**Hand-over after visit: locking carabiner for rope rescue**

The customer equips fire and mountain rescue teams. They want one large, self-locking carabiner that joins a rope or lanyard to a litter, a ladder or a scaffold tube. Their crews now carry two sizes and lose time choosing.

What they need:

- Clips over a 48.3 mm scaffold tube.
- At least 150 mm long inside and no more than 220 mm outside, to suit their harness pouches.
- No heavier than 350 g.
- Strength to the NFPA 1983 general-use class: 40 kN lengthwise with the gate shut, 11 kN lengthwise with it open, 11 kN crosswise.
- No lasting set at a 4 kN working load, gate shut.
- Opens with one gloved hand, no movement needing more than 15 N. Two different deliberate actions must come before the gate can move.
- Let go, it shuts and locks by itself.
- Still opens with one person (0.8 kN) hanging on it.
- Nothing at the closure may catch a rope or sling on the way out.
- One end stays on a lanyard with a ready-made eye, in rope up to 13 mm or 25 mm webbing. The eye must stay at that end. Their workshop changes it with a common hand tool; nobody should be able to undo it with fingers.
- Lives outdoors in rain, mud and grit. Crews clean and oil their gear after use.

Volume is 4,000 a year. To meet their price, our works cost has to stay under €40 each.

We have the usual resources of a metal hardware maker: presses and forging, CNC machining, sheet cutting, wire forming, welding, moulding and finishing in house, with outside suppliers for castings, heat treatment, plating, rubber, textiles and standard fasteners.

## Design

**Getting a scaffold tube past the gate**

The tube settles the outline. A D shape with the gate parallel to the spine is the simplest. With the hinge 68.1 mm from the spine's inner face and a gate 81.5 mm long, the tip meets the spine after about 52°. The gap left between nose and gate is then about 40 mm. A gate 10 mm longer gains less than a millimetre, because it meets the spine sooner.

So I lean the shut gate 26° away from the spine. It now swings 77.5°. The nose is 65 mm from the open gate's axis, and the sleeve there is 11.5 mm in radius, which leaves about 53 mm. The shape is wide at the nose end and narrow at the hinge end, where the lanyard belongs.

The upper bend has a 33 mm centreline radius, 24.5 mm inside, so the tube's 24.15 mm radius nests in it. The lower bend is 29 mm. With these bends, the inside and outside limits allow a straight spine of 105 to 141 mm. I take 122 mm, which gives 167 mm inside and 201 mm outside.

**What the bar must carry**

The load hangs between the middles of the end bends, up to 33 mm from the spine's centre. If the spine carries 4 kN alone, it sees 132 N·m. In a 17 mm round bar that is 274 MPa of bending plus 18 MPa of tension. 7075-T6 yields at about 500 MPa. A 14 mm bar would already be at about 500 MPa, before the bend's curvature adds its share.

Steel at 12.5 mm would also do, but 430 mm of it weighs 414 g, over the limit for the whole product. The aluminium bar is 274 g before milling.

At 40 kN the moment is 1,320 N·m, about three times what the spine can hold even fully plastic. The gate must therefore carry tension, and its hinge and nose are structural joints. I estimate its share at 0.5 kN at working load and about 8 kN at 40 kN. The second figure counts on the frame yielding and its levers shortening: in the unbent shape, neither the spine nor the upper bend could carry it.

**A nose that holds without a hook**

A pin across the gate's tip, dropping into a notched nose, is strong but leaves the hook that the customer complains of. I turn it round: the nose ends in a smooth bulb, 9 mm wide on a 5 mm neck, and the gate has a keyhole pocket around it. The pocket is open outward and closed inward, so its back also stops the gate.

The bulb has 2.75 mm of free travel before it bears on the pocket's shoulders. I estimate that the frame spreads 1.9 mm per kN, so a person's 0.8 kN uses 1.5 mm and the gate stays free.

**A lock that a moving rope cannot undo**

A screw collar does not lock itself. A plain twist sleeve does, but it needs one action only, and a rope running over it can supply that. I use a sleeve that must slide 4.5 mm toward the hinge and then turn 80°.

The hinge rivet's head stands out through an L-shaped slot in the sleeve and guides both movements, so the lock needs no extra pin. A lip on the sleeve's rim shuts the bulb into the pocket when locked. While the gate is open, the frame's tongue stands in a notch of the sleeve's skirt and keeps it unlocked. Just before the gate shuts, the tongue releases it.

Two springs return the sleeve. The lift spring gives 7 N locked and 8.7 N pulled down. The twist spring gives 71 to 101 N·mm, at most 8.3 N at the sleeve's surface. The sleeve turns against the lift spring on a PTFE ring.

**Closing the gate from inside**

A torsion spring at the hinge would have to fit between fork and tongue, where there is 0.15 mm a side. Widening the fork would lengthen the rivet's bending lever. Instead a compression spring lies in a 9.5 mm bore along the gate and presses a flat pusher into a notch in the tongue, 8 mm inward of the hinge.

With the gate shut, 30 N on an effective 7.6 mm gives about 230 N·mm, or 2.9 N near the tip. The peak in mid-swing is about 5.5 N.

The price of that bore is paid at the rivet. It hollows the fork's cheeks, so the rivet spans a gap on each side of the tongue. A 4.95 mm shank of cold-drawn stainless at 860 MPa holds about 8.3 kN in bending if the bearing load spreads evenly; 4.45 mm would hold 6 kN. A shoulder takes the force of setting the tail, so the fork is not pinched.

**Keeping the lanyard's eye in its corner**

A closed eye forged below the frame cannot take a ready-made lanyard without a hitch. I put a 4 mm pin across the narrow end instead, pushed in through the short arm and shut in by an M5 set screw with a 2.5 mm socket. Its far end sits in a blind seat about 2 mm deep. The spine's inner side bears the most tension, so I do not drill through.

**Making 4,000 a year**

Milling the frame from 18 mm plate starts with 1.3 kg of 7075 to leave 0.25 kg. That sits badly with the €40 aim. Rod is bent hot and drop forged, with one flat parting through its widest section, then heat treated. Forging also raises the swell from which the tongue's inner edge is milled. Nose, tongue and holes are cut afterwards. The keeper's seat is drilled through the short arm's hole, so it needs a long drill and guide bushes.

The gate is turned from 7075 bar and milled. The sleeve is 6061-T6, turned from tube, and knurled before boring while its wall is still thick. The gate is anodised, as is the frame. The sleeve is hard anodised and its pores are filled with PTFE. The rivet is turned, the pusher laser cut, and the springs and keeper pin made from stainless wire. Only the set screw is bought finished.

**Putting it together**

The lift spring and ring go over the gate's tip onto its collar. The sleeve follows with the twist spring inside, and is wound to preload it. Gate spring and pusher enter from the hinge end. A jig holds the sleeve down and wound while the fork is pressed over the tongue. The rivet goes in tail first, and the tail is spread through the skirt's notch with the gate locked. Keeper pin and screw come last.

**Check against the brief**

- 48.3 mm tube: met, about 53 mm clear.
- Length: met, 167 mm inside and 201 mm outside.
- Mass: met, about 330 g.
- 40 kN, gate shut: not shown. In the unbent shape the keeper's seat sees 40 × 29 − 8 × 72, about 580 N·m, against a plastic 375 N·m. How far the levers shorten as the frame yields has to be worked out before samples are pulled; if too little, bar and rivet must be thicker. The edge of the keeper's seat and the outside of the upper bend will strain most, and the rivet has almost nothing in hand. No piece is marked or used for life support until samples have been pulled.
- 11 kN, gate open: to be tested. The 363 N·m slightly exceeds a 16 mm bar's plastic moment of about 340 N·m at yield. The 17 mm bar holds 17³/6 × 500 MPa, about 410 N·m, or about 375 N·m across the keeper's seat.
- 11 kN crosswise: to be tested. The gate sees about 190 N·m against a plastic 257 N·m.
- No set at 4 kN: not shown yet. At the keeper's seat, with the gate taking its estimated 0.5 kN, the bar sees about 190 MPa, or 220 MPa with the 4.2 mm seat cut out of it. The hole's edge roughly doubles that to 440 MPa, against a yield of 500 MPa, but without the gate's share it would be about 600 MPa. That share and the hole's factor need a proper calculation; if the edge yields, the seat must move to where the bar is less strained. The first samples should confirm the result.
- Opening under 0.8 kN: to be tested, since it rests on my stiffness estimate.
- Two actions first: met, slide and twist.
- 15 N: met for sliding and twisting, about 11 N at most when clean and oiled. Met for the swing too, if the hand pushes on the knurl's middle: the peak of 5.5 N at the gate's tip becomes 5.5 × 81.5/37 = 12 N there. A gate spring twice as strong would take 24 N. Missed at the knurl's hinge end, which takes 18 N, so the knurl must start further out. Opening with one gloved hand is to be tested. Whether the 2.9 N at the tip of the shut gate is enough to shut it in grit is to be tested.
- Shuts and locks itself: met when clean and oiled. Gritty, it is to be tested; I expect the sleeve to stall once friction on the metal faces passes about 0.3. The PTFE in the sleeve's surface is there to stay below that; whether it does in grit is part of the test.
- No snagging: missed at the sleeve's rim, to be tested at the pocket's mouth. The bulb has no hook, but a sling leaving over the open gate crosses the pocket's mouth and the sleeve's rim, which stands 4.3 mm proud. That step will catch, and so will the end of the lip, which then stands beside the mouth, so rim and lip must both slope down to the gate. The slope has to be worked out together with the lip's root, which holds the bulb in the locked gate, and with the twist spring's keyway, which it would cut open.
- Captive eye: met in handling, freed with a 2.5 mm hex key. The pin leaves 20.5 − 2 = 18.5 mm to the lower bend, which is more than 41 mm across inside at the pin, so 13 mm rope and 25 mm webbing both fit. The pin only positions the eye: a lanyard pulled toward the nose with about a person's weight would bend a 3 mm pin. At 4 mm it holds (4/3)³ = 2.4 times as much, and a harder pull will still bend it. We must ask the customer what pull it has to take. It takes an M5 screw, as it cannot pass an M4 thread.
- Outdoors: stainless and anodised parts, and an open skirt that lets water and grit fall out. Wear in grit is to be tested.
- €40: not costed, which must be done for 4,000 a year before release. The forged frame, the laser-cut pusher and the rivet's double duty serve it.

The model below still has a sleeve with a square rim and lip, and a knurl that starts too near the hinge. We will not release it for production until all three are changed.

design.py (build123d, millimetres) builds the pieces and their assembly, and ends with product, the parts list, where each made piece names the folder of its shop programs. Its other words: bodies: what moves as one, the first standing still; joins: how the copies of a body hold; joints: a tree, each at 0 in the pose drawn; after: joints that move first; holds_by: the pair that keeps a setting, or hand, or load; stops: copies that meet at the end of a range; loops: pins that close a linkage; springs: their two ends; order: each copy with the way it comes from, and how far; show: about six seconds of the product at work; stands: false if it is held, hung or bolted down; set: formed after fitting; along: threaded on before the wire is fixed; carries: the load of its use; yearly: how many are made in a year; spec: the ratings, loads, sizes and flows of such a product.

FILE: design.py
"""Auto-locking rescue carabiner with a keylock nose and a captive bar.

Frame, gate and sleeve have their origin on the hinge: X along the rivet,
Y toward the inside of the frame, Z along the gate toward the nose.
"""
from math import asin, cos, degrees, radians, sin, sqrt, tan

from build123d import *


# Frame: a round bar, from the hinge round to the nose
BAR_D = 17
GATE_SLANT = 26  # the shut gate against the spine
HINGE_STRAIGHT, SPINE_L = 2, 122
HEEL_R, FOOT_R, TOP_R, CROWN_R, NOSE_R = 52, 29, 33, 120, 32
TOP_BEND, CROWN_BEND = 105, 38
NOSE_BEND = 180 + GATE_SLANT - TOP_BEND - CROWN_BEND
TONGUE_T, TONGUE_ROOT, TONGUE_RAMP, RAMP_R = 6.5, -17.5, 55, 5.5
NECK_T, NECK_ROOT, NECK_RAMP = 5, 86, 45
BULB_T, BULB_TIP, BULB_TOP, BULB_R = 9, 66.5, 73, 3.1
NOSE_FRONT, NOSE_BACK = -6.4, 3  # the gate shuts on the back
EYE_OUT, EYE_TOP, EYE_LEAN, EYE_R = -8.6, 7.5, 30, 5.5  # the tongue's eye round the rivet
HINGE_D = 5
EYE_EDGE = 6.75  # least distance from the hinge to the eye's edge, on the pusher's side, which takes no pull
NOTCH_R, NOTCH_AT, NOTCH_LIP, NOTCH_SLOPE = 1.25, -0.7, -1.5, 50  # seat of the pusher's foot
NOTCH = Vector(EYE_EDGE + NOTCH_R, NOTCH_AT)
LEDGE, LEDGE_TO = 9.6, -14.5  # the tongue's inner edge holds the sleeve unlocked until the gate is 2 degrees from shut
PAD_R, PAD_AT = 9, (0, 3.6, -6.7)  # forged swell from which that edge is milled

# Gate
GATE_D, GATE_TIP, GATE_TIP_R, FORK_W = 15.8, 81.5, 2, 6.8
SLOT_W, POCKET_W, POCKET_FLOOR, POCKET_TOP, POCKET_R = 5.5, 10.2, 62, 75.5, 4  # the bulb is free up to 1.4 kN on the frame
LEAD_ANGLE, LEAD_APEX, LEAD_FROM = 60, -1, 68  # chamfers on the slot's mouth centre the gate on the neck
GATE_END, FORK_ROOT, FORK_SLANT = -8.5, 14.2, 15  # the root rises toward the inside, to clear the pusher
COLLAR_D, COLLAR_FROM, COLLAR_TO = 20.8, 7, 15  # guides the sleeve close to the rivet, and seats the lift spring
BORE_D, BORE_TO, BORE_POINT = 9.5, 59, 140  # for the gate spring
GROOVE_W, GROOVE_DEPTH, GROOVE_FROM = 2.5, 2.2, 38.5  # the twist spring's hook sits at its end
EDGE, BREAK = 0.5, 0.3  # chamfers and small fillets

# Rivet: a shouldered pin, set on the far cheek alone. Cold-drawn bar (ASTM A276 condition B, 860 MPa)
RIVET_D, RIVET_TOP = 5.95, 12.2  # the head
HINGE_PLAY, RECESS_D, RECESS_FLOOR, HEAD_FROM = 0.05, 6.2, 6.9, 7.2  # the head stands clear in its recess
SHOULDER, TAIL_HOLE, TAIL_FROM, TAIL_D, TAIL_RIM = -6.6, 3, -7.1, 4.5, 0.4

# Sleeve, pulled down and twisted to its stop
SLIDE, TWIST = 4.5, 80
SKIRT_END, WAIST_AT, KNURL_FROM, KNURL_TO, COVE_AT, BAND_FROM, RIM, LIP = -11, 12, 25, 49.5, 51.5, 55.5, 61, 69.5
SKIRT_D, WAIST_D, FLARE_D, KNURL_D, COVE_D, BAND_D, SKIRT_R = 24, 23, 23.7, 24.4, 23.2, 24.4, 1
KNURL_STARTS, KNURL_ROWS, KNURL_DEPTH = 48, 18, 0.3
TRACK_W, TRACK_LAP = 6.2, 8  # the L-shaped slot: two straight cuts that overlap
LIP_EDGE, LIP_R, LIP_CORNER = -8, 3, 1.5  # the lip's flat inside turns in behind the bulb like a wedge
SLEEVE_BORE, COIL_BORE, GUIDE_BORE, LIP_BORE = 21, 19.4, 16, 17
STEP_AT, GUIDE_FROM, GUIDE_TO = 33, 50, 58.5
KEY_W, KEY_TO = 2, 9.6  # for the twist spring
SKIRT_NOTCH_X, SKIRT_NOTCH_W, SKIRT_NOTCH_TOP = 4.2, 12, 9.5  # clears the tongue by 5 degrees of twist

# Pusher, seat ring and springs
PUSHER_L, PUSHER_T, FOOT_D, HEAD_D = 17, 4, 2.3, 8.3
STEM_W, STEM_FROM, STEM_R, KNEE, KNEE_R = 1.6, -0.3, 0.5, (1.4, 3.7), 8  # crooked, to pass round the tongue's eye
RING_D, RING_BORE, RING_T = 20.7, 16.3, 1.5
GATE_SPRING = dict(wire=1.3, outer=9, active_coils=15.5, free_length=50)  # 3 N at the shut gate's tip
LIFT_SPRING = dict(wire=1.2, outer=20.2, active_coils=7, free_length=39.5)  # 7 N locked, 8.7 N pulled down
COIL_WIRE, COIL_R, COIL_PITCH, COIL_START, COIL_SWEEP = 1, 8.7, 1.35, -103.1, 2767  # twist spring, 71 to 101 N mm
COIL_PRELOAD, LEG_R, GATE_LEG, GATE_LEG_BEND, SLEEVE_LEG = 190, 1.2, 1.1, 116, 10.8

# Keeper: the screw is M5 x 0.8
PIN_D, PIN_L, PIN_SLOPE, SCREW_D, SCREW_AT = 4, 66.5, -4.5, 5, (0, -4.8, -18.7)
PIN_HOLE, SCREW_L, SCREW_THREAD = 4.2, 5, 7
SEAT_POINT = 118  # the pin ends in a blind seat, kept shallow because the spine's inner side bears the most tension

OPEN, SWING = 32, 77.5

BREAKING_LOAD = 40000
WORKING_LOAD = BREAKING_LOAD / 10


def outline(corners):
    """The face inside a polygon of (u, v, corner radius)."""
    with BuildSketch(mode=Mode.PRIVATE) as sketch:
        Polygon(*[corner[:2] for corner in corners], align=None)
        for u, v, radius in corners:
            if radius:
                fillet(sketch.vertices().sort_by_distance((u, v))[0], radius)
    return sketch.face()


def mirrored(corners):
    """The other half of an outline, running on in the same sense."""
    return [(-u, v, r) for u, v, r in corners[::-1]]


def point(diameter, angle):
    """The length of a drill's point."""
    return diameter / 2 / tan(radians(angle / 2))


def drilled(diameter, start, end, angle):
    with BuildPart(mode=Mode.PRIVATE) as hole:
        with BuildSketch(Plane.XZ):
            Polygon((0, start), (diameter / 2, start), (diameter / 2, end), (0, end + point(diameter, angle)), align=None)
        revolve(axis=Axis.Z)
    return hole.part


def centre_line():
    """The bar's middle. The short arm before the nose's bend is as long as brings the nose in line with the hinge."""
    with BuildLine(mode=Mode.PRIVATE) as path:
        edge = Line((0, EYE_TOP + 1), (0, -HINGE_STRAIGHT))
        edge = JernArc(edge @ 1, edge % 1, HEEL_R, 90 - GATE_SLANT)
        edge = JernArc(edge @ 1, edge % 1, FOOT_R, 90)
        edge = PolarLine(edge @ 1, SPINE_L, direction=edge % 1)
        edge = JernArc(edge @ 1, edge % 1, TOP_R, TOP_BEND)
        edge = JernArc(edge @ 1, edge % 1, CROWN_R, CROWN_BEND)
        arm = ((edge @ 1).X - NOSE_R * (1 - cos(radians(NOSE_BEND)))) / sin(radians(NOSE_BEND))
        edge = PolarLine(edge @ 1, arm, direction=edge % 1)
        edge = JernArc(edge @ 1, edge % 1, NOSE_R, NOSE_BEND)
        Line(edge @ 1, (0, BULB_TIP - 1))
    return Plane.YZ * path.wire()


def round_bar():
    path = centre_line()
    with BuildPart(mode=Mode.PRIVATE) as bar:
        with BuildSketch(Plane(path @ 0, z_dir=path % 0)):
            Circle(BAR_D / 2)
        sweep(path=path)
        with Locations(PAD_AT):
            Sphere(PAD_R, rotation=(0, 90, 0))
    return bar.part


def ramp(thickness, root, angle):
    """Where the ramp from the root of a flat has left the bar."""
    out = BAR_D / 2 + 1
    return out, root + (out - thickness / 2) / tan(radians(angle)), 0


def eye_flank(z):
    """The eye's inner flank leans as the pusher does when the gate is shut."""
    return EYE_EDGE / cos(radians(EYE_LEAN)) - z * tan(radians(EYE_LEAN))


TONGUE_SIDE = [(TONGUE_T / 2, EYE_TOP + 2, 0), (TONGUE_T / 2, TONGUE_ROOT, RAMP_R), ramp(TONGUE_T, TONGUE_ROOT, -TONGUE_RAMP)]
notch_apex = NOTCH_AT - NOTCH_R / tan(radians(45 - NOTCH_SLOPE / 2))
TONGUE_EDGE = [(EYE_OUT, NOTCH_LIP, 0), (EYE_OUT, EYE_TOP, EYE_R), (eye_flank(EYE_TOP), EYE_TOP, EYE_R),
               (EYE_EDGE, EYE_EDGE * tan(radians(EYE_LEAN / 2)), EYE_EDGE), (EYE_EDGE, notch_apex, NOTCH_R),
               (EYE_EDGE + (NOTCH_LIP - notch_apex) / tan(radians(NOTCH_SLOPE)), NOTCH_LIP, 0),
               (LEDGE, NOTCH_LIP - BREAK, EDGE), (LEDGE, LEDGE_TO, NOTCH_R), (LEDGE + 4, LEDGE_TO - 3, 0)]
NOSE_SIDE = [(BULB_T / 2, BULB_TIP - BREAK, BULB_R), (BULB_T / 2, BULB_TOP - (BULB_T - NECK_T) / 2, BULB_R), (NECK_T / 2, BULB_TOP, BULB_R),
             (NECK_T / 2, NECK_ROOT, RAMP_R), ramp(NECK_T, NECK_ROOT, NECK_RAMP)]
NOSE_FLANK = [(-BAR_D / 2 - 0.5, NECK_ROOT + 5, 0), (NOSE_FRONT, BULB_TIP, 1), (NOSE_BACK, BULB_TIP, BULB_R),
              (NOSE_BACK, GATE_TIP + 3, RAMP_R), (NOSE_BACK + 8, GATE_TIP + 8.5, 0)]
BELOW_NOSE = [(BAR_D, BULB_TIP - 2, 0), (-BAR_D, BULB_TIP - 2, 0)]
KEEPER = Plane(SCREW_AT, x_dir=(1, 0, 0), z_dir=Vector(0, 1, 0).rotate(Axis.X, PIN_SLOPE))
SEAT_TO = SCREW_L + PIN_L - point(PIN_HOLE - PIN_D + 2 * BREAK, SEAT_POINT)


def make_frame():
    with BuildPart() as frame:
        add(round_bar())
        with BuildSketch(Plane.XZ):  # flats of the tongue; neck and bulb
            add(outline(TONGUE_SIDE + [(BAR_D, EYE_TOP + 2, 0)]))
            mirror(about=Plane.YZ)
            add(outline(mirrored(NOSE_SIDE) + NOSE_SIDE + BELOW_NOSE))
        extrude(amount=BAR_D, both=True, mode=Mode.SUBTRACT)
        with BuildSketch(Plane.YZ):  # eye, notch and inner edge of the tongue; hinge hole; front and back of the nose
            add(outline(TONGUE_EDGE + [(BAR_D, BAR_D, 0), (-BAR_D, BAR_D, 0)]))
            Circle(HINGE_D / 2)
            add(outline(NOSE_FLANK + BELOW_NOSE))
        extrude(amount=BAR_D, both=True, mode=Mode.SUBTRACT)
        with Locations(KEEPER):
            Cylinder(SCREW_D / 2, 2 * SCREW_THREAD, mode=Mode.SUBTRACT)
        add(KEEPER.location * drilled(PIN_HOLE, 0, SEAT_TO, SEAT_POINT), mode=Mode.SUBTRACT)
    return frame.part


GATE_PROFILE = [(GATE_D / 2 - EDGE, GATE_END, 0), (GATE_D / 2, GATE_END + EDGE, 0), (GATE_D / 2, COLLAR_FROM - (COLLAR_D - GATE_D) / 2, 0),
                (COLLAR_D / 2, COLLAR_FROM, 0), (COLLAR_D / 2, COLLAR_TO - BREAK, 0), (COLLAR_D / 2 - BREAK, COLLAR_TO, 0),
                (GATE_D / 2, COLLAR_TO, EDGE), (GATE_D / 2, GATE_TIP, GATE_TIP_R), (0, GATE_TIP, 0)]
POCKET_SIDE = [(POCKET_W / 2, POCKET_FLOOR, POCKET_R), (POCKET_W / 2, POCKET_TOP - (POCKET_W - SLOT_W) / 2, POCKET_R),
               (SLOT_W / 2, POCKET_TOP, 2), (SLOT_W / 2, GATE_TIP + 4, 0)]
KEYHOLE = mirrored(POCKET_SIDE) + POCKET_SIDE


def make_gate():
    with BuildPart() as gate:
        with BuildSketch(Plane.XZ):
            add(outline([(0, GATE_END, 0)] + GATE_PROFILE))
        revolve(axis=Axis.Z)
        add(drilled(BORE_D, GATE_END, BORE_TO, BORE_POINT), mode=Mode.SUBTRACT)
        with Locations(Location((0, 0, FORK_ROOT), (FORK_SLANT, 0, 0))):
            Box(FORK_W, 2 * COLLAR_D, 2 * COLLAR_D, align=(Align.CENTER, Align.CENTER, Align.MAX), mode=Mode.SUBTRACT)
        with BuildSketch(Plane.XZ.offset(-NOSE_BACK)):
            add(outline(KEYHOLE))
        with BuildSketch(Plane.XZ.offset(GATE_D / 2 - GROOVE_DEPTH)):
            SlotCenterPoint((0, (GROOVE_FROM + POCKET_FLOOR) / 2), (0, GROOVE_FROM), GROOVE_W)
        extrude(amount=GATE_D, dir=(0, -1, 0), mode=Mode.SUBTRACT)
        with BuildSketch(Plane.XY.offset(LEAD_FROM)):
            with Locations((0, LEAD_APEX)):
                Triangle(A=LEAD_ANGLE, b=GATE_D, c=GATE_D, align=(Align.CENTER, Align.MAX))
        extrude(amount=GATE_TIP - LEAD_FROM, mode=Mode.SUBTRACT)
        with Locations(Plane.YZ.offset(GATE_D / 2)):
            CounterBoreHole(HINGE_D / 2, RECESS_D / 2, GATE_D / 2 - RECESS_FLOOR, depth=GATE_D / 2 - SHOULDER)
        with Locations(Plane.ZY.offset(GATE_D / 2)):
            CounterSinkHole(TAIL_HOLE / 2, TAIL_HOLE / 2 + GATE_D / 2 + TAIL_FROM, counter_sink_angle=90)
    return gate.part


def skirt_line():
    """The sleeve's turned outline (radius, height) below the knurl."""
    radius = SKIRT_D / 2
    with BuildLine(mode=Mode.PRIVATE) as line:
        FilletPolyline((SLEEVE_BORE / 2 + BREAK, SKIRT_END), (radius, SKIRT_END), (radius, -SLIDE), radius=SKIRT_R)
        ThreePointArc((radius, -SLIDE), (WAIST_D / 2, WAIST_AT), (FLARE_D / 2, KNURL_FROM))
    return line.wire()


def band_line():
    """The sleeve's turned outline above the knurl."""
    radius = BAND_D / 2
    with BuildLine(mode=Mode.PRIVATE) as line:
        cove = Line((COVE_D / 2, KNURL_TO), (COVE_D / 2, COVE_AT))
        TangentArc(cove @ 1, (radius, BAND_FROM), tangent=cove % 1)
        Polyline((radius, BAND_FROM), (radius, LIP - EDGE), (radius - EDGE, LIP))
    return line.wire()


def knurl():
    """A ring of diamond pyramids: the nodes of a lattice lie in turn at root and crest, and a groove halves each cell."""
    def node(i, j):
        radius = KNURL_D / 2 - KNURL_DEPTH * ((i + j + 1) % 2)
        return Vector(radius, 0, KNURL_FROM + j * (KNURL_TO - KNURL_FROM) / KNURL_ROWS).rotate(Axis.Z, i * 180 / KNURL_STARTS)

    around = range(2 * KNURL_STARTS)
    facets = [[node(i, j) for i in around] for j in (0, KNURL_ROWS)]
    for i in around:
        for j in range(KNURL_ROWS):
            low, high = (i + 1, i) if (i + j) % 2 else (i, i + 1)
            facets += [[node(low, j), node(high, j + 1), crest] for crest in (node(high, j), node(low, j + 1))]
    return Solid(Shell([Face(Wire.make_polygon(facet)) for facet in facets])) - Solid.make_cylinder(SLEEVE_BORE / 2 + EDGE, LIP)


def radial(angle):
    """The plane through the sleeve's axis that faces that way from +X."""
    return Plane.YZ.rotated((0, 0, angle))


SLEEVE_INSIDE = [(SLEEVE_BORE / 2 + BREAK, SKIRT_END), (SLEEVE_BORE / 2, SKIRT_END + BREAK), (SLEEVE_BORE / 2, STEP_AT),
                 (COIL_BORE / 2, STEP_AT), (COIL_BORE / 2, GUIDE_FROM), (GUIDE_BORE / 2, GUIDE_FROM), (GUIDE_BORE / 2, GUIDE_TO),
                 (LIP_BORE / 2, GUIDE_TO), (LIP_BORE / 2, LIP)]
RIM_CUT = [(BAND_D, RIM, 0), (LIP_EDGE, RIM, LIP_R), (LIP_EDGE, LIP, LIP_CORNER), (LIP_EDGE - 3, LIP, 0), (LIP_EDGE, LIP + 2, 0), (BAND_D, LIP + 2, 0)]
SKIRT_NOTCH = [(-SKIRT_NOTCH_X, SKIRT_END - 4, 0), (-SKIRT_NOTCH_X, SKIRT_NOTCH_TOP, LIP_R),
               (SKIRT_NOTCH_W - SKIRT_NOTCH_X, SKIRT_NOTCH_TOP, LIP_R), (SKIRT_NOTCH_W - SKIRT_NOTCH_X, SKIRT_END - 4, 0)]


def make_sleeve():
    with BuildPart() as sleeve:
        with BuildSketch(Plane.XZ):
            with BuildLine():
                add([skirt_line(), band_line()])
                Line((FLARE_D / 2, KNURL_FROM), (COVE_D / 2, KNURL_TO))
                Polyline(*SLEEVE_INSIDE, (BAND_D / 2 - EDGE, LIP))
            make_face()
        revolve(axis=Axis.Z)
        with BuildSketch(radial(0)):  # track of the rivet's head: the unlocked end
            SlotCenterPoint((-TRACK_LAP / 2, 0), (0, 0), TRACK_W)
        with BuildSketch(radial(-TWIST)):  # its corner and locking leg
            SlotCenterPoint((TRACK_LAP / 2, 0), (0, 0), TRACK_W)
            SlotCenterPoint((0, -SLIDE / 2), (0, 0), TRACK_W)
        extrude(amount=KNURL_D, mode=Mode.SUBTRACT)
        with BuildSketch(radial(-TWIST)):  # the rim is cut down, but for the lip that covers the pocket when locked
            add(outline(RIM_CUT))
        extrude(amount=KNURL_D, both=True, mode=Mode.SUBTRACT)
        with BuildSketch(radial(90)):  # the notch straddles the tongue while the gate is open, and bares the rivet's tail when locked
            add(outline(SKIRT_NOTCH))
        extrude(amount=KNURL_D, dir=(0, 1, 0), mode=Mode.SUBTRACT)
        with BuildSketch(Plane.XY.offset(GUIDE_FROM)):
            Rectangle(KEY_TO, KEY_W, align=(Align.MIN, Align.CENTER))
        extrude(amount=LIP - GUIDE_FROM, mode=Mode.SUBTRACT)
        add(knurl(), clean=False)
    return sleeve.part


TAIL_R, SHANK_R = (TAIL_HOLE - HINGE_PLAY) / 2, (HINGE_D - HINGE_PLAY) / 2
RIVET_BODY = [(TAIL_R, SHOULDER, 0), (SHANK_R - BREAK, SHOULDER, 0), (SHANK_R, SHOULDER + BREAK, 0),
              (SHANK_R, HEAD_FROM, BREAK), (RIVET_D / 2, HEAD_FROM, 0),
              (RIVET_D / 2, RIVET_TOP - BREAK, 0), (RIVET_D / 2 - BREAK, RIVET_TOP, 0), (0, RIVET_TOP, 0)]


def make_rivet():
    """Along Z, with its tail as set. The head stands out of the gate, and guides and stops the sleeve."""
    head = TAIL_D / 2
    rim = TAIL_FROM - (TAIL_D - TAIL_HOLE) / 2
    with BuildPart() as rivet:
        with BuildSketch(Plane.XZ):
            add(outline([(0, rim - TAIL_RIM, 0), (head - TAIL_RIM, rim - TAIL_RIM, 0), (head, rim, 0),
                         (TAIL_R, rim + head - TAIL_R, 0), *RIVET_BODY]))
        revolve(axis=Axis.Z)
    return rivet.part


def make_pusher():
    """Flat, along Y from the round foot, which lies along the tongue's notch. The spring sits on the round head, whatever the tilt."""
    with BuildPart() as pusher:
        with BuildSketch() as sketch:
            with BuildLine(mode=Mode.PRIVATE) as stem:
                FilletPolyline((STEM_FROM, 0), KNEE, (0, PUSHER_L), radius=KNEE_R)
            SlotArc(stem.wire(), STEM_W)
            Circle(FOOT_D / 2)
            with Locations((0, PUSHER_L)):
                Circle(HEAD_D / 2)
            for end in ((0, 0), (0, PUSHER_L)):
                fillet(sketch.vertices().filter_by(lambda corner: abs(corner.X) < STEM_W).sort_by_distance(end)[:2], STEM_R)
        extrude(amount=PUSHER_T / 2, both=True)
    return pusher.part


def make_seat_ring():
    """A slippery thrust washer: it lifts the sleeve by the step in its bore, and lets it turn on the lift spring, oiled or dry."""
    with BuildPart() as ring:
        with BuildSketch():
            Circle(RING_D / 2)
            Circle(RING_BORE / 2, mode=Mode.SUBTRACT)
        extrude(amount=RING_T)
    return ring.part


# The notch as the open gate sees it, and what follows for pusher and springs
FOOT_AT = NOTCH.rotate(Axis.Z, OPEN)
PUSHER_TILT = asin(FOOT_AT.X / PUSHER_L)
HEAD_AT = FOOT_AT.Y + PUSHER_L * cos(PUSHER_TILT)
SPRING_FROM = HEAD_AT + sqrt(HEAD_D**2 + PUSHER_T**2 - (GATE_SPRING["outer"] - 2 * GATE_SPRING["wire"]) ** 2) / 2
GATE_SPRING["fitted_length"] = round(BORE_TO + point(BORE_D - GATE_SPRING["outer"], BORE_POINT) - SPRING_FROM, 2)
LIFT_SPRING["fitted_length"] = STEP_AT - RING_T - COLLAR_TO


def compression_spring(wire, outer, fitted_length, **_):
    with BuildPart() as spring:
        with BuildSketch():
            Circle(outer / 2)
            Circle(outer / 2 - wire, mode=Mode.SUBTRACT)
        extrude(amount=fitted_length)
    return spring.part


def make_gate_spring():
    return compression_spring(**GATE_SPRING)


def make_lift_spring():
    return compression_spring(**LIFT_SPRING)

def twist_wire():
    """A left-hand coil, which unlocking winds tighter: one leg hooks into the gate's groove, the other stands in the sleeve's keyway.

    The seat ring stops short of it. The leg leans and sinks under load, and is long enough to stay in the keyway when the sleeve has risen.
    """
    coil = Helix(COIL_PITCH, COIL_PITCH * COIL_SWEEP / 360, COIL_R, lefthand=True).edge()
    back, ahead, angle = -(coil % 0), coil % 1, radians(GATE_LEG_BEND)
    up = ahead.cross(Vector(0, 0, 1)).cross(ahead).normalized()
    hook = TangentArc(coil @ 0, coil @ 0 + (back * sin(angle) + Vector(cos(angle) - 1, 0, 0)) * LEG_R, tangent=back)
    knee = TangentArc(coil @ 1, coil @ 1 + (ahead + up) * LEG_R, tangent=ahead)
    return Wire([Line(hook @ 1 + hook % 1 * GATE_LEG, hook @ 1).edge(), hook.edge(), *(coil.trim(k / 24, (k + 1) / 24) for k in range(24)),
                 knee.edge(), Line(knee @ 1, knee @ 1 + up * SLEEVE_LEG).edge()])


def make_twist_spring():
    path = twist_wire()
    with BuildPart() as spring:
        with BuildSketch(Plane(path @ 0, z_dir=path % 0)):
            Circle(COIL_WIRE / 2)
        sweep(path=path, clean=False)
    return spring.part


def make_keeper_pin():
    """Alike at both ends. The screw presses it onto the floor of its seat in the spine."""
    with BuildPart() as pin:
        Cylinder(PIN_D / 2, PIN_L, align=(Align.CENTER, Align.CENTER, Align.MIN))
        chamfer(pin.edges().filter_by(GeomType.CIRCLE), BREAK)
    return pin.part

def make_keeper_screw():
    """ISO 4026 M5 x 5, with a 2.5 mm socket and a locking patch."""
    with BuildPart() as screw:
        Cylinder(SCREW_D / 2, SCREW_L, align=(Align.CENTER, Align.CENTER, Align.MAX))
        chamfer(screw.edges().filter_by(GeomType.CIRCLE), 0.5)
        with BuildSketch():
            RegularPolygon(1.25, 6, major_radius=False)
        extrude(amount=-2, mode=Mode.SUBTRACT)
    return screw.part


slant = radians(GATE_SLANT)
frame_at = Pos(0, 0, BAR_D / 2 + HEEL_R * (1 - sin(slant)) + HINGE_STRAIGHT * cos(slant)) * Rot(GATE_SLANT, 0, 0)
gate_at = frame_at * Rot(-OPEN, 0, 0)
pusher_at = gate_at * Pos(0, FOOT_AT.X, FOOT_AT.Y) * Rot(degrees(PUSHER_TILT), 0, 0) * Plane.YZ.location
coil_at = gate_at * Pos(0, 0, GROOVE_FROM) * Rot(0, 0, COIL_START)
keeper_at = frame_at * KEEPER.location

if __name__ == "__main__":
    assembly = Compound(children=[
        frame_at * make_frame(),  # Frame-1
        gate_at * make_gate(),  # Gate-1
        gate_at * make_sleeve(),  # Sleeve-1
        gate_at * Rot(0, 90, 0) * make_rivet(),  # Rivet-1
        pusher_at * make_pusher(),  # Pusher-1
        gate_at * Pos(0, 0, SPRING_FROM) * make_gate_spring(),  # Gate spring-1
        gate_at * Pos(0, 0, COLLAR_TO) * make_lift_spring(),  # Lift spring-1
        gate_at * Pos(0, 0, STEP_AT - RING_T) * make_seat_ring(),  # Seat ring-1
        coil_at * make_twist_spring(),  # Twist spring-1
        keeper_at * Pos(0, 0, SCREW_L) * make_keeper_pin(),  # Keeper pin-1
        keeper_at * Rot(180, 0, 0) * make_keeper_screw(),  # Keeper screw-1
    ])


def at(place, x=0, y=0, z=0):
    return list((place * Pos(x, y, z)).position)


def along(place, z):
    return list(Plane(place).z_dir * z)


up_gate, down_gate = along(gate_at, 1), along(gate_at, -1)
leg_tips = sorted((at(coil_at, *(twist_wire() @ end)) for end in (0, 1)), key=lambda tip: tip[2])
STAINLESS = {"material": "stainless steel 304", "finish": "stainless steel"}
SPRING_WIRE = {"material": "stainless spring steel 301", "finish": "stainless steel"}
product = {
    "name": "Auto-locking rescue carabiner",
    "yearly": 4000,
    "pieces": {
        "Frame": {"folder": "frame", "material": "aluminium 7075-T6", "finish": "#8e1b24 anodised aluminium"},
        "Gate": {"folder": "gate", "material": "aluminium 7075-T6", "finish": "anodised aluminium"},
        "Sleeve": {"folder": "sleeve", "material": "aluminium 6061-T6", "finish": "anodised aluminium"},  # hard anodised, with PTFE in its pores
        "Rivet": {"folder": "rivet", **STAINLESS, "set": True},
        "Pusher": {"folder": "pusher", **STAINLESS},
        "Gate spring": {"folder": "gate_spring", **SPRING_WIRE},
        "Lift spring": {"folder": "lift_spring", **SPRING_WIRE},
        "Twist spring": {"folder": "twist_spring", **SPRING_WIRE},
        "Seat ring": {"folder": "seat_ring", "material": "PTFE", "finish": "white plastic"},
        "Keeper pin": {"folder": "keeper_pin", **SPRING_WIRE},
        "Keeper screw": {"bought": "ISO4026 M5x5", **STAINLESS},
    },
    "bodies": {
        "frame": ["Frame-1", "Keeper pin-1", "Keeper screw-1"],
        "gate": ["Gate-1", "Rivet-1", "Gate spring-1", "Lift spring-1", "Twist spring-1"],
        "pusher": ["Pusher-1"],
        "ring": ["Seat ring-1"],
        "sleeve": ["Sleeve-1"],
    },
    "joins": [["Rivet-1", "Gate-1", "stake"]],
    "joints": [
        {"name": "swing", "type": "hinge", "on": "frame", "moves": "gate", "at": at(frame_at), "axis": [-1, 0, 0],
         "range": [-OPEN, SWING - OPEN], "holds_by": "hand"},
        # The pusher's foot only sits in its notch, held there by the gate spring
        {"name": "rock", "type": "hinge", "on": "frame", "moves": "pusher", "at": at(pusher_at), "axis": [-1, 0, 0]},
        {"name": "slide", "type": "slide", "on": "gate", "moves": "ring", "at": at(gate_at, z=STEP_AT), "axis": up_gate,
         "range": [0, SLIDE], "after": {"swing": -OPEN, "twist": TWIST}},
        {"name": "twist", "type": "hinge", "on": "ring", "moves": "sleeve", "at": at(gate_at, z=STEP_AT), "axis": up_gate,
         "range": [0, TWIST], "after": {"swing": -OPEN}},
    ],
    "loops": [{"between": ["gate", "pusher"], "type": "slot", "at": at(gate_at, z=HEAD_AT), "axis": [1, 0, 0], "along": up_gate}],
    "stops": [
        *({"joint": "swing", "at": end, "between": ["Gate-1", "Frame-1"]} for end in (-OPEN, SWING - OPEN)),
        *({"joint": "slide", "at": end, "between": ["Sleeve-1", "Rivet-1"]} for end in (0, SLIDE)),
        *({"joint": "twist", "at": end, "between": ["Sleeve-1", "Rivet-1"]} for end in (0, TWIST)),
    ],
    "springs": [
        {"copy": "Gate spring-1", "from": ["pusher", at(gate_at, z=SPRING_FROM)], "to": ["gate", at(gate_at, z=BORE_TO)]},
        {"copy": "Lift spring-1", "from": ["gate", at(gate_at, z=COLLAR_TO)], "to": ["ring", at(gate_at, z=STEP_AT - RING_T)]},
        {"copy": "Twist spring-1", "from": ["gate", leg_tips[0]], "to": ["sleeve", leg_tips[1]]},
    ],
    "order": [
        {"put": ["Frame-1"]},
        {"group": "gate", "steps": [
            {"put": ["Gate-1"]},
            # The twist spring is wound down on a mandrel to enter the sleeve, its leg in the keyway. Its hook then runs down the
            # gate's groove, and the sleeve is turned on to preload it; the turning is left out
            {"group": "sleeve", "steps": [{"put": ["Sleeve-1"]}, {"put": ["Twist spring-1"], "from": down_gate, "travel": 70}]},
            *({"put": [copy], "from": up_gate, "travel": 95} for copy in ("Lift spring-1", "Seat ring-1", "@sleeve")),
            {"put": ["Gate spring-1"], "from": down_gate, "travel": 70},
            {"put": ["Pusher-1"], "from": down_gate, "travel": 40},
        ]},
        # A jig holds the sleeve wound and down, and presses the gate on; the rivet's thin tail leads it through the holes
        {"put": ["@gate"], "path": [along(gate_at, 25), [40, 0, 0]]},
        {"put": ["Rivet-1"], "from": [1, 0, 0], "travel": 25},  # its tail is set afterwards, with the gate shut and locked
        {"put": ["Keeper pin-1"], "from": along(keeper_at, -1), "travel": 90},
        {"put": ["Keeper screw-1"], "from": along(keeper_at, -1), "travel": 10},
    ],
    "show": [
        {"move": {"swing": -OPEN}, "seconds": 0.7},
        {"move": {"twist": TWIST}, "seconds": 0.6},
        {"move": {"slide": SLIDE}, "seconds": 0.5},
        {"move": {"slide": 0}, "seconds": 0.9},
        {"move": {"twist": 0}, "seconds": 0.9},
        {"move": {"swing": SWING - OPEN}, "seconds": 1.4},
        {"move": {"swing": 0}, "seconds": 1},
    ],
    "stands": False,
    # Both loads pull the two end bends apart. The larger is a breaking strength, not a load to bear without set
    "carries": [{"on": ["Frame-1"], "newtons": WORKING_LOAD}],
    "spec": {"size": [None, None, 201], "grams": 332, "use": "outdoor",
             "loads": [{"on": "Frame-1", "newtons": BREAKING_LOAD, "way": [0, 0, -1]}]},
}
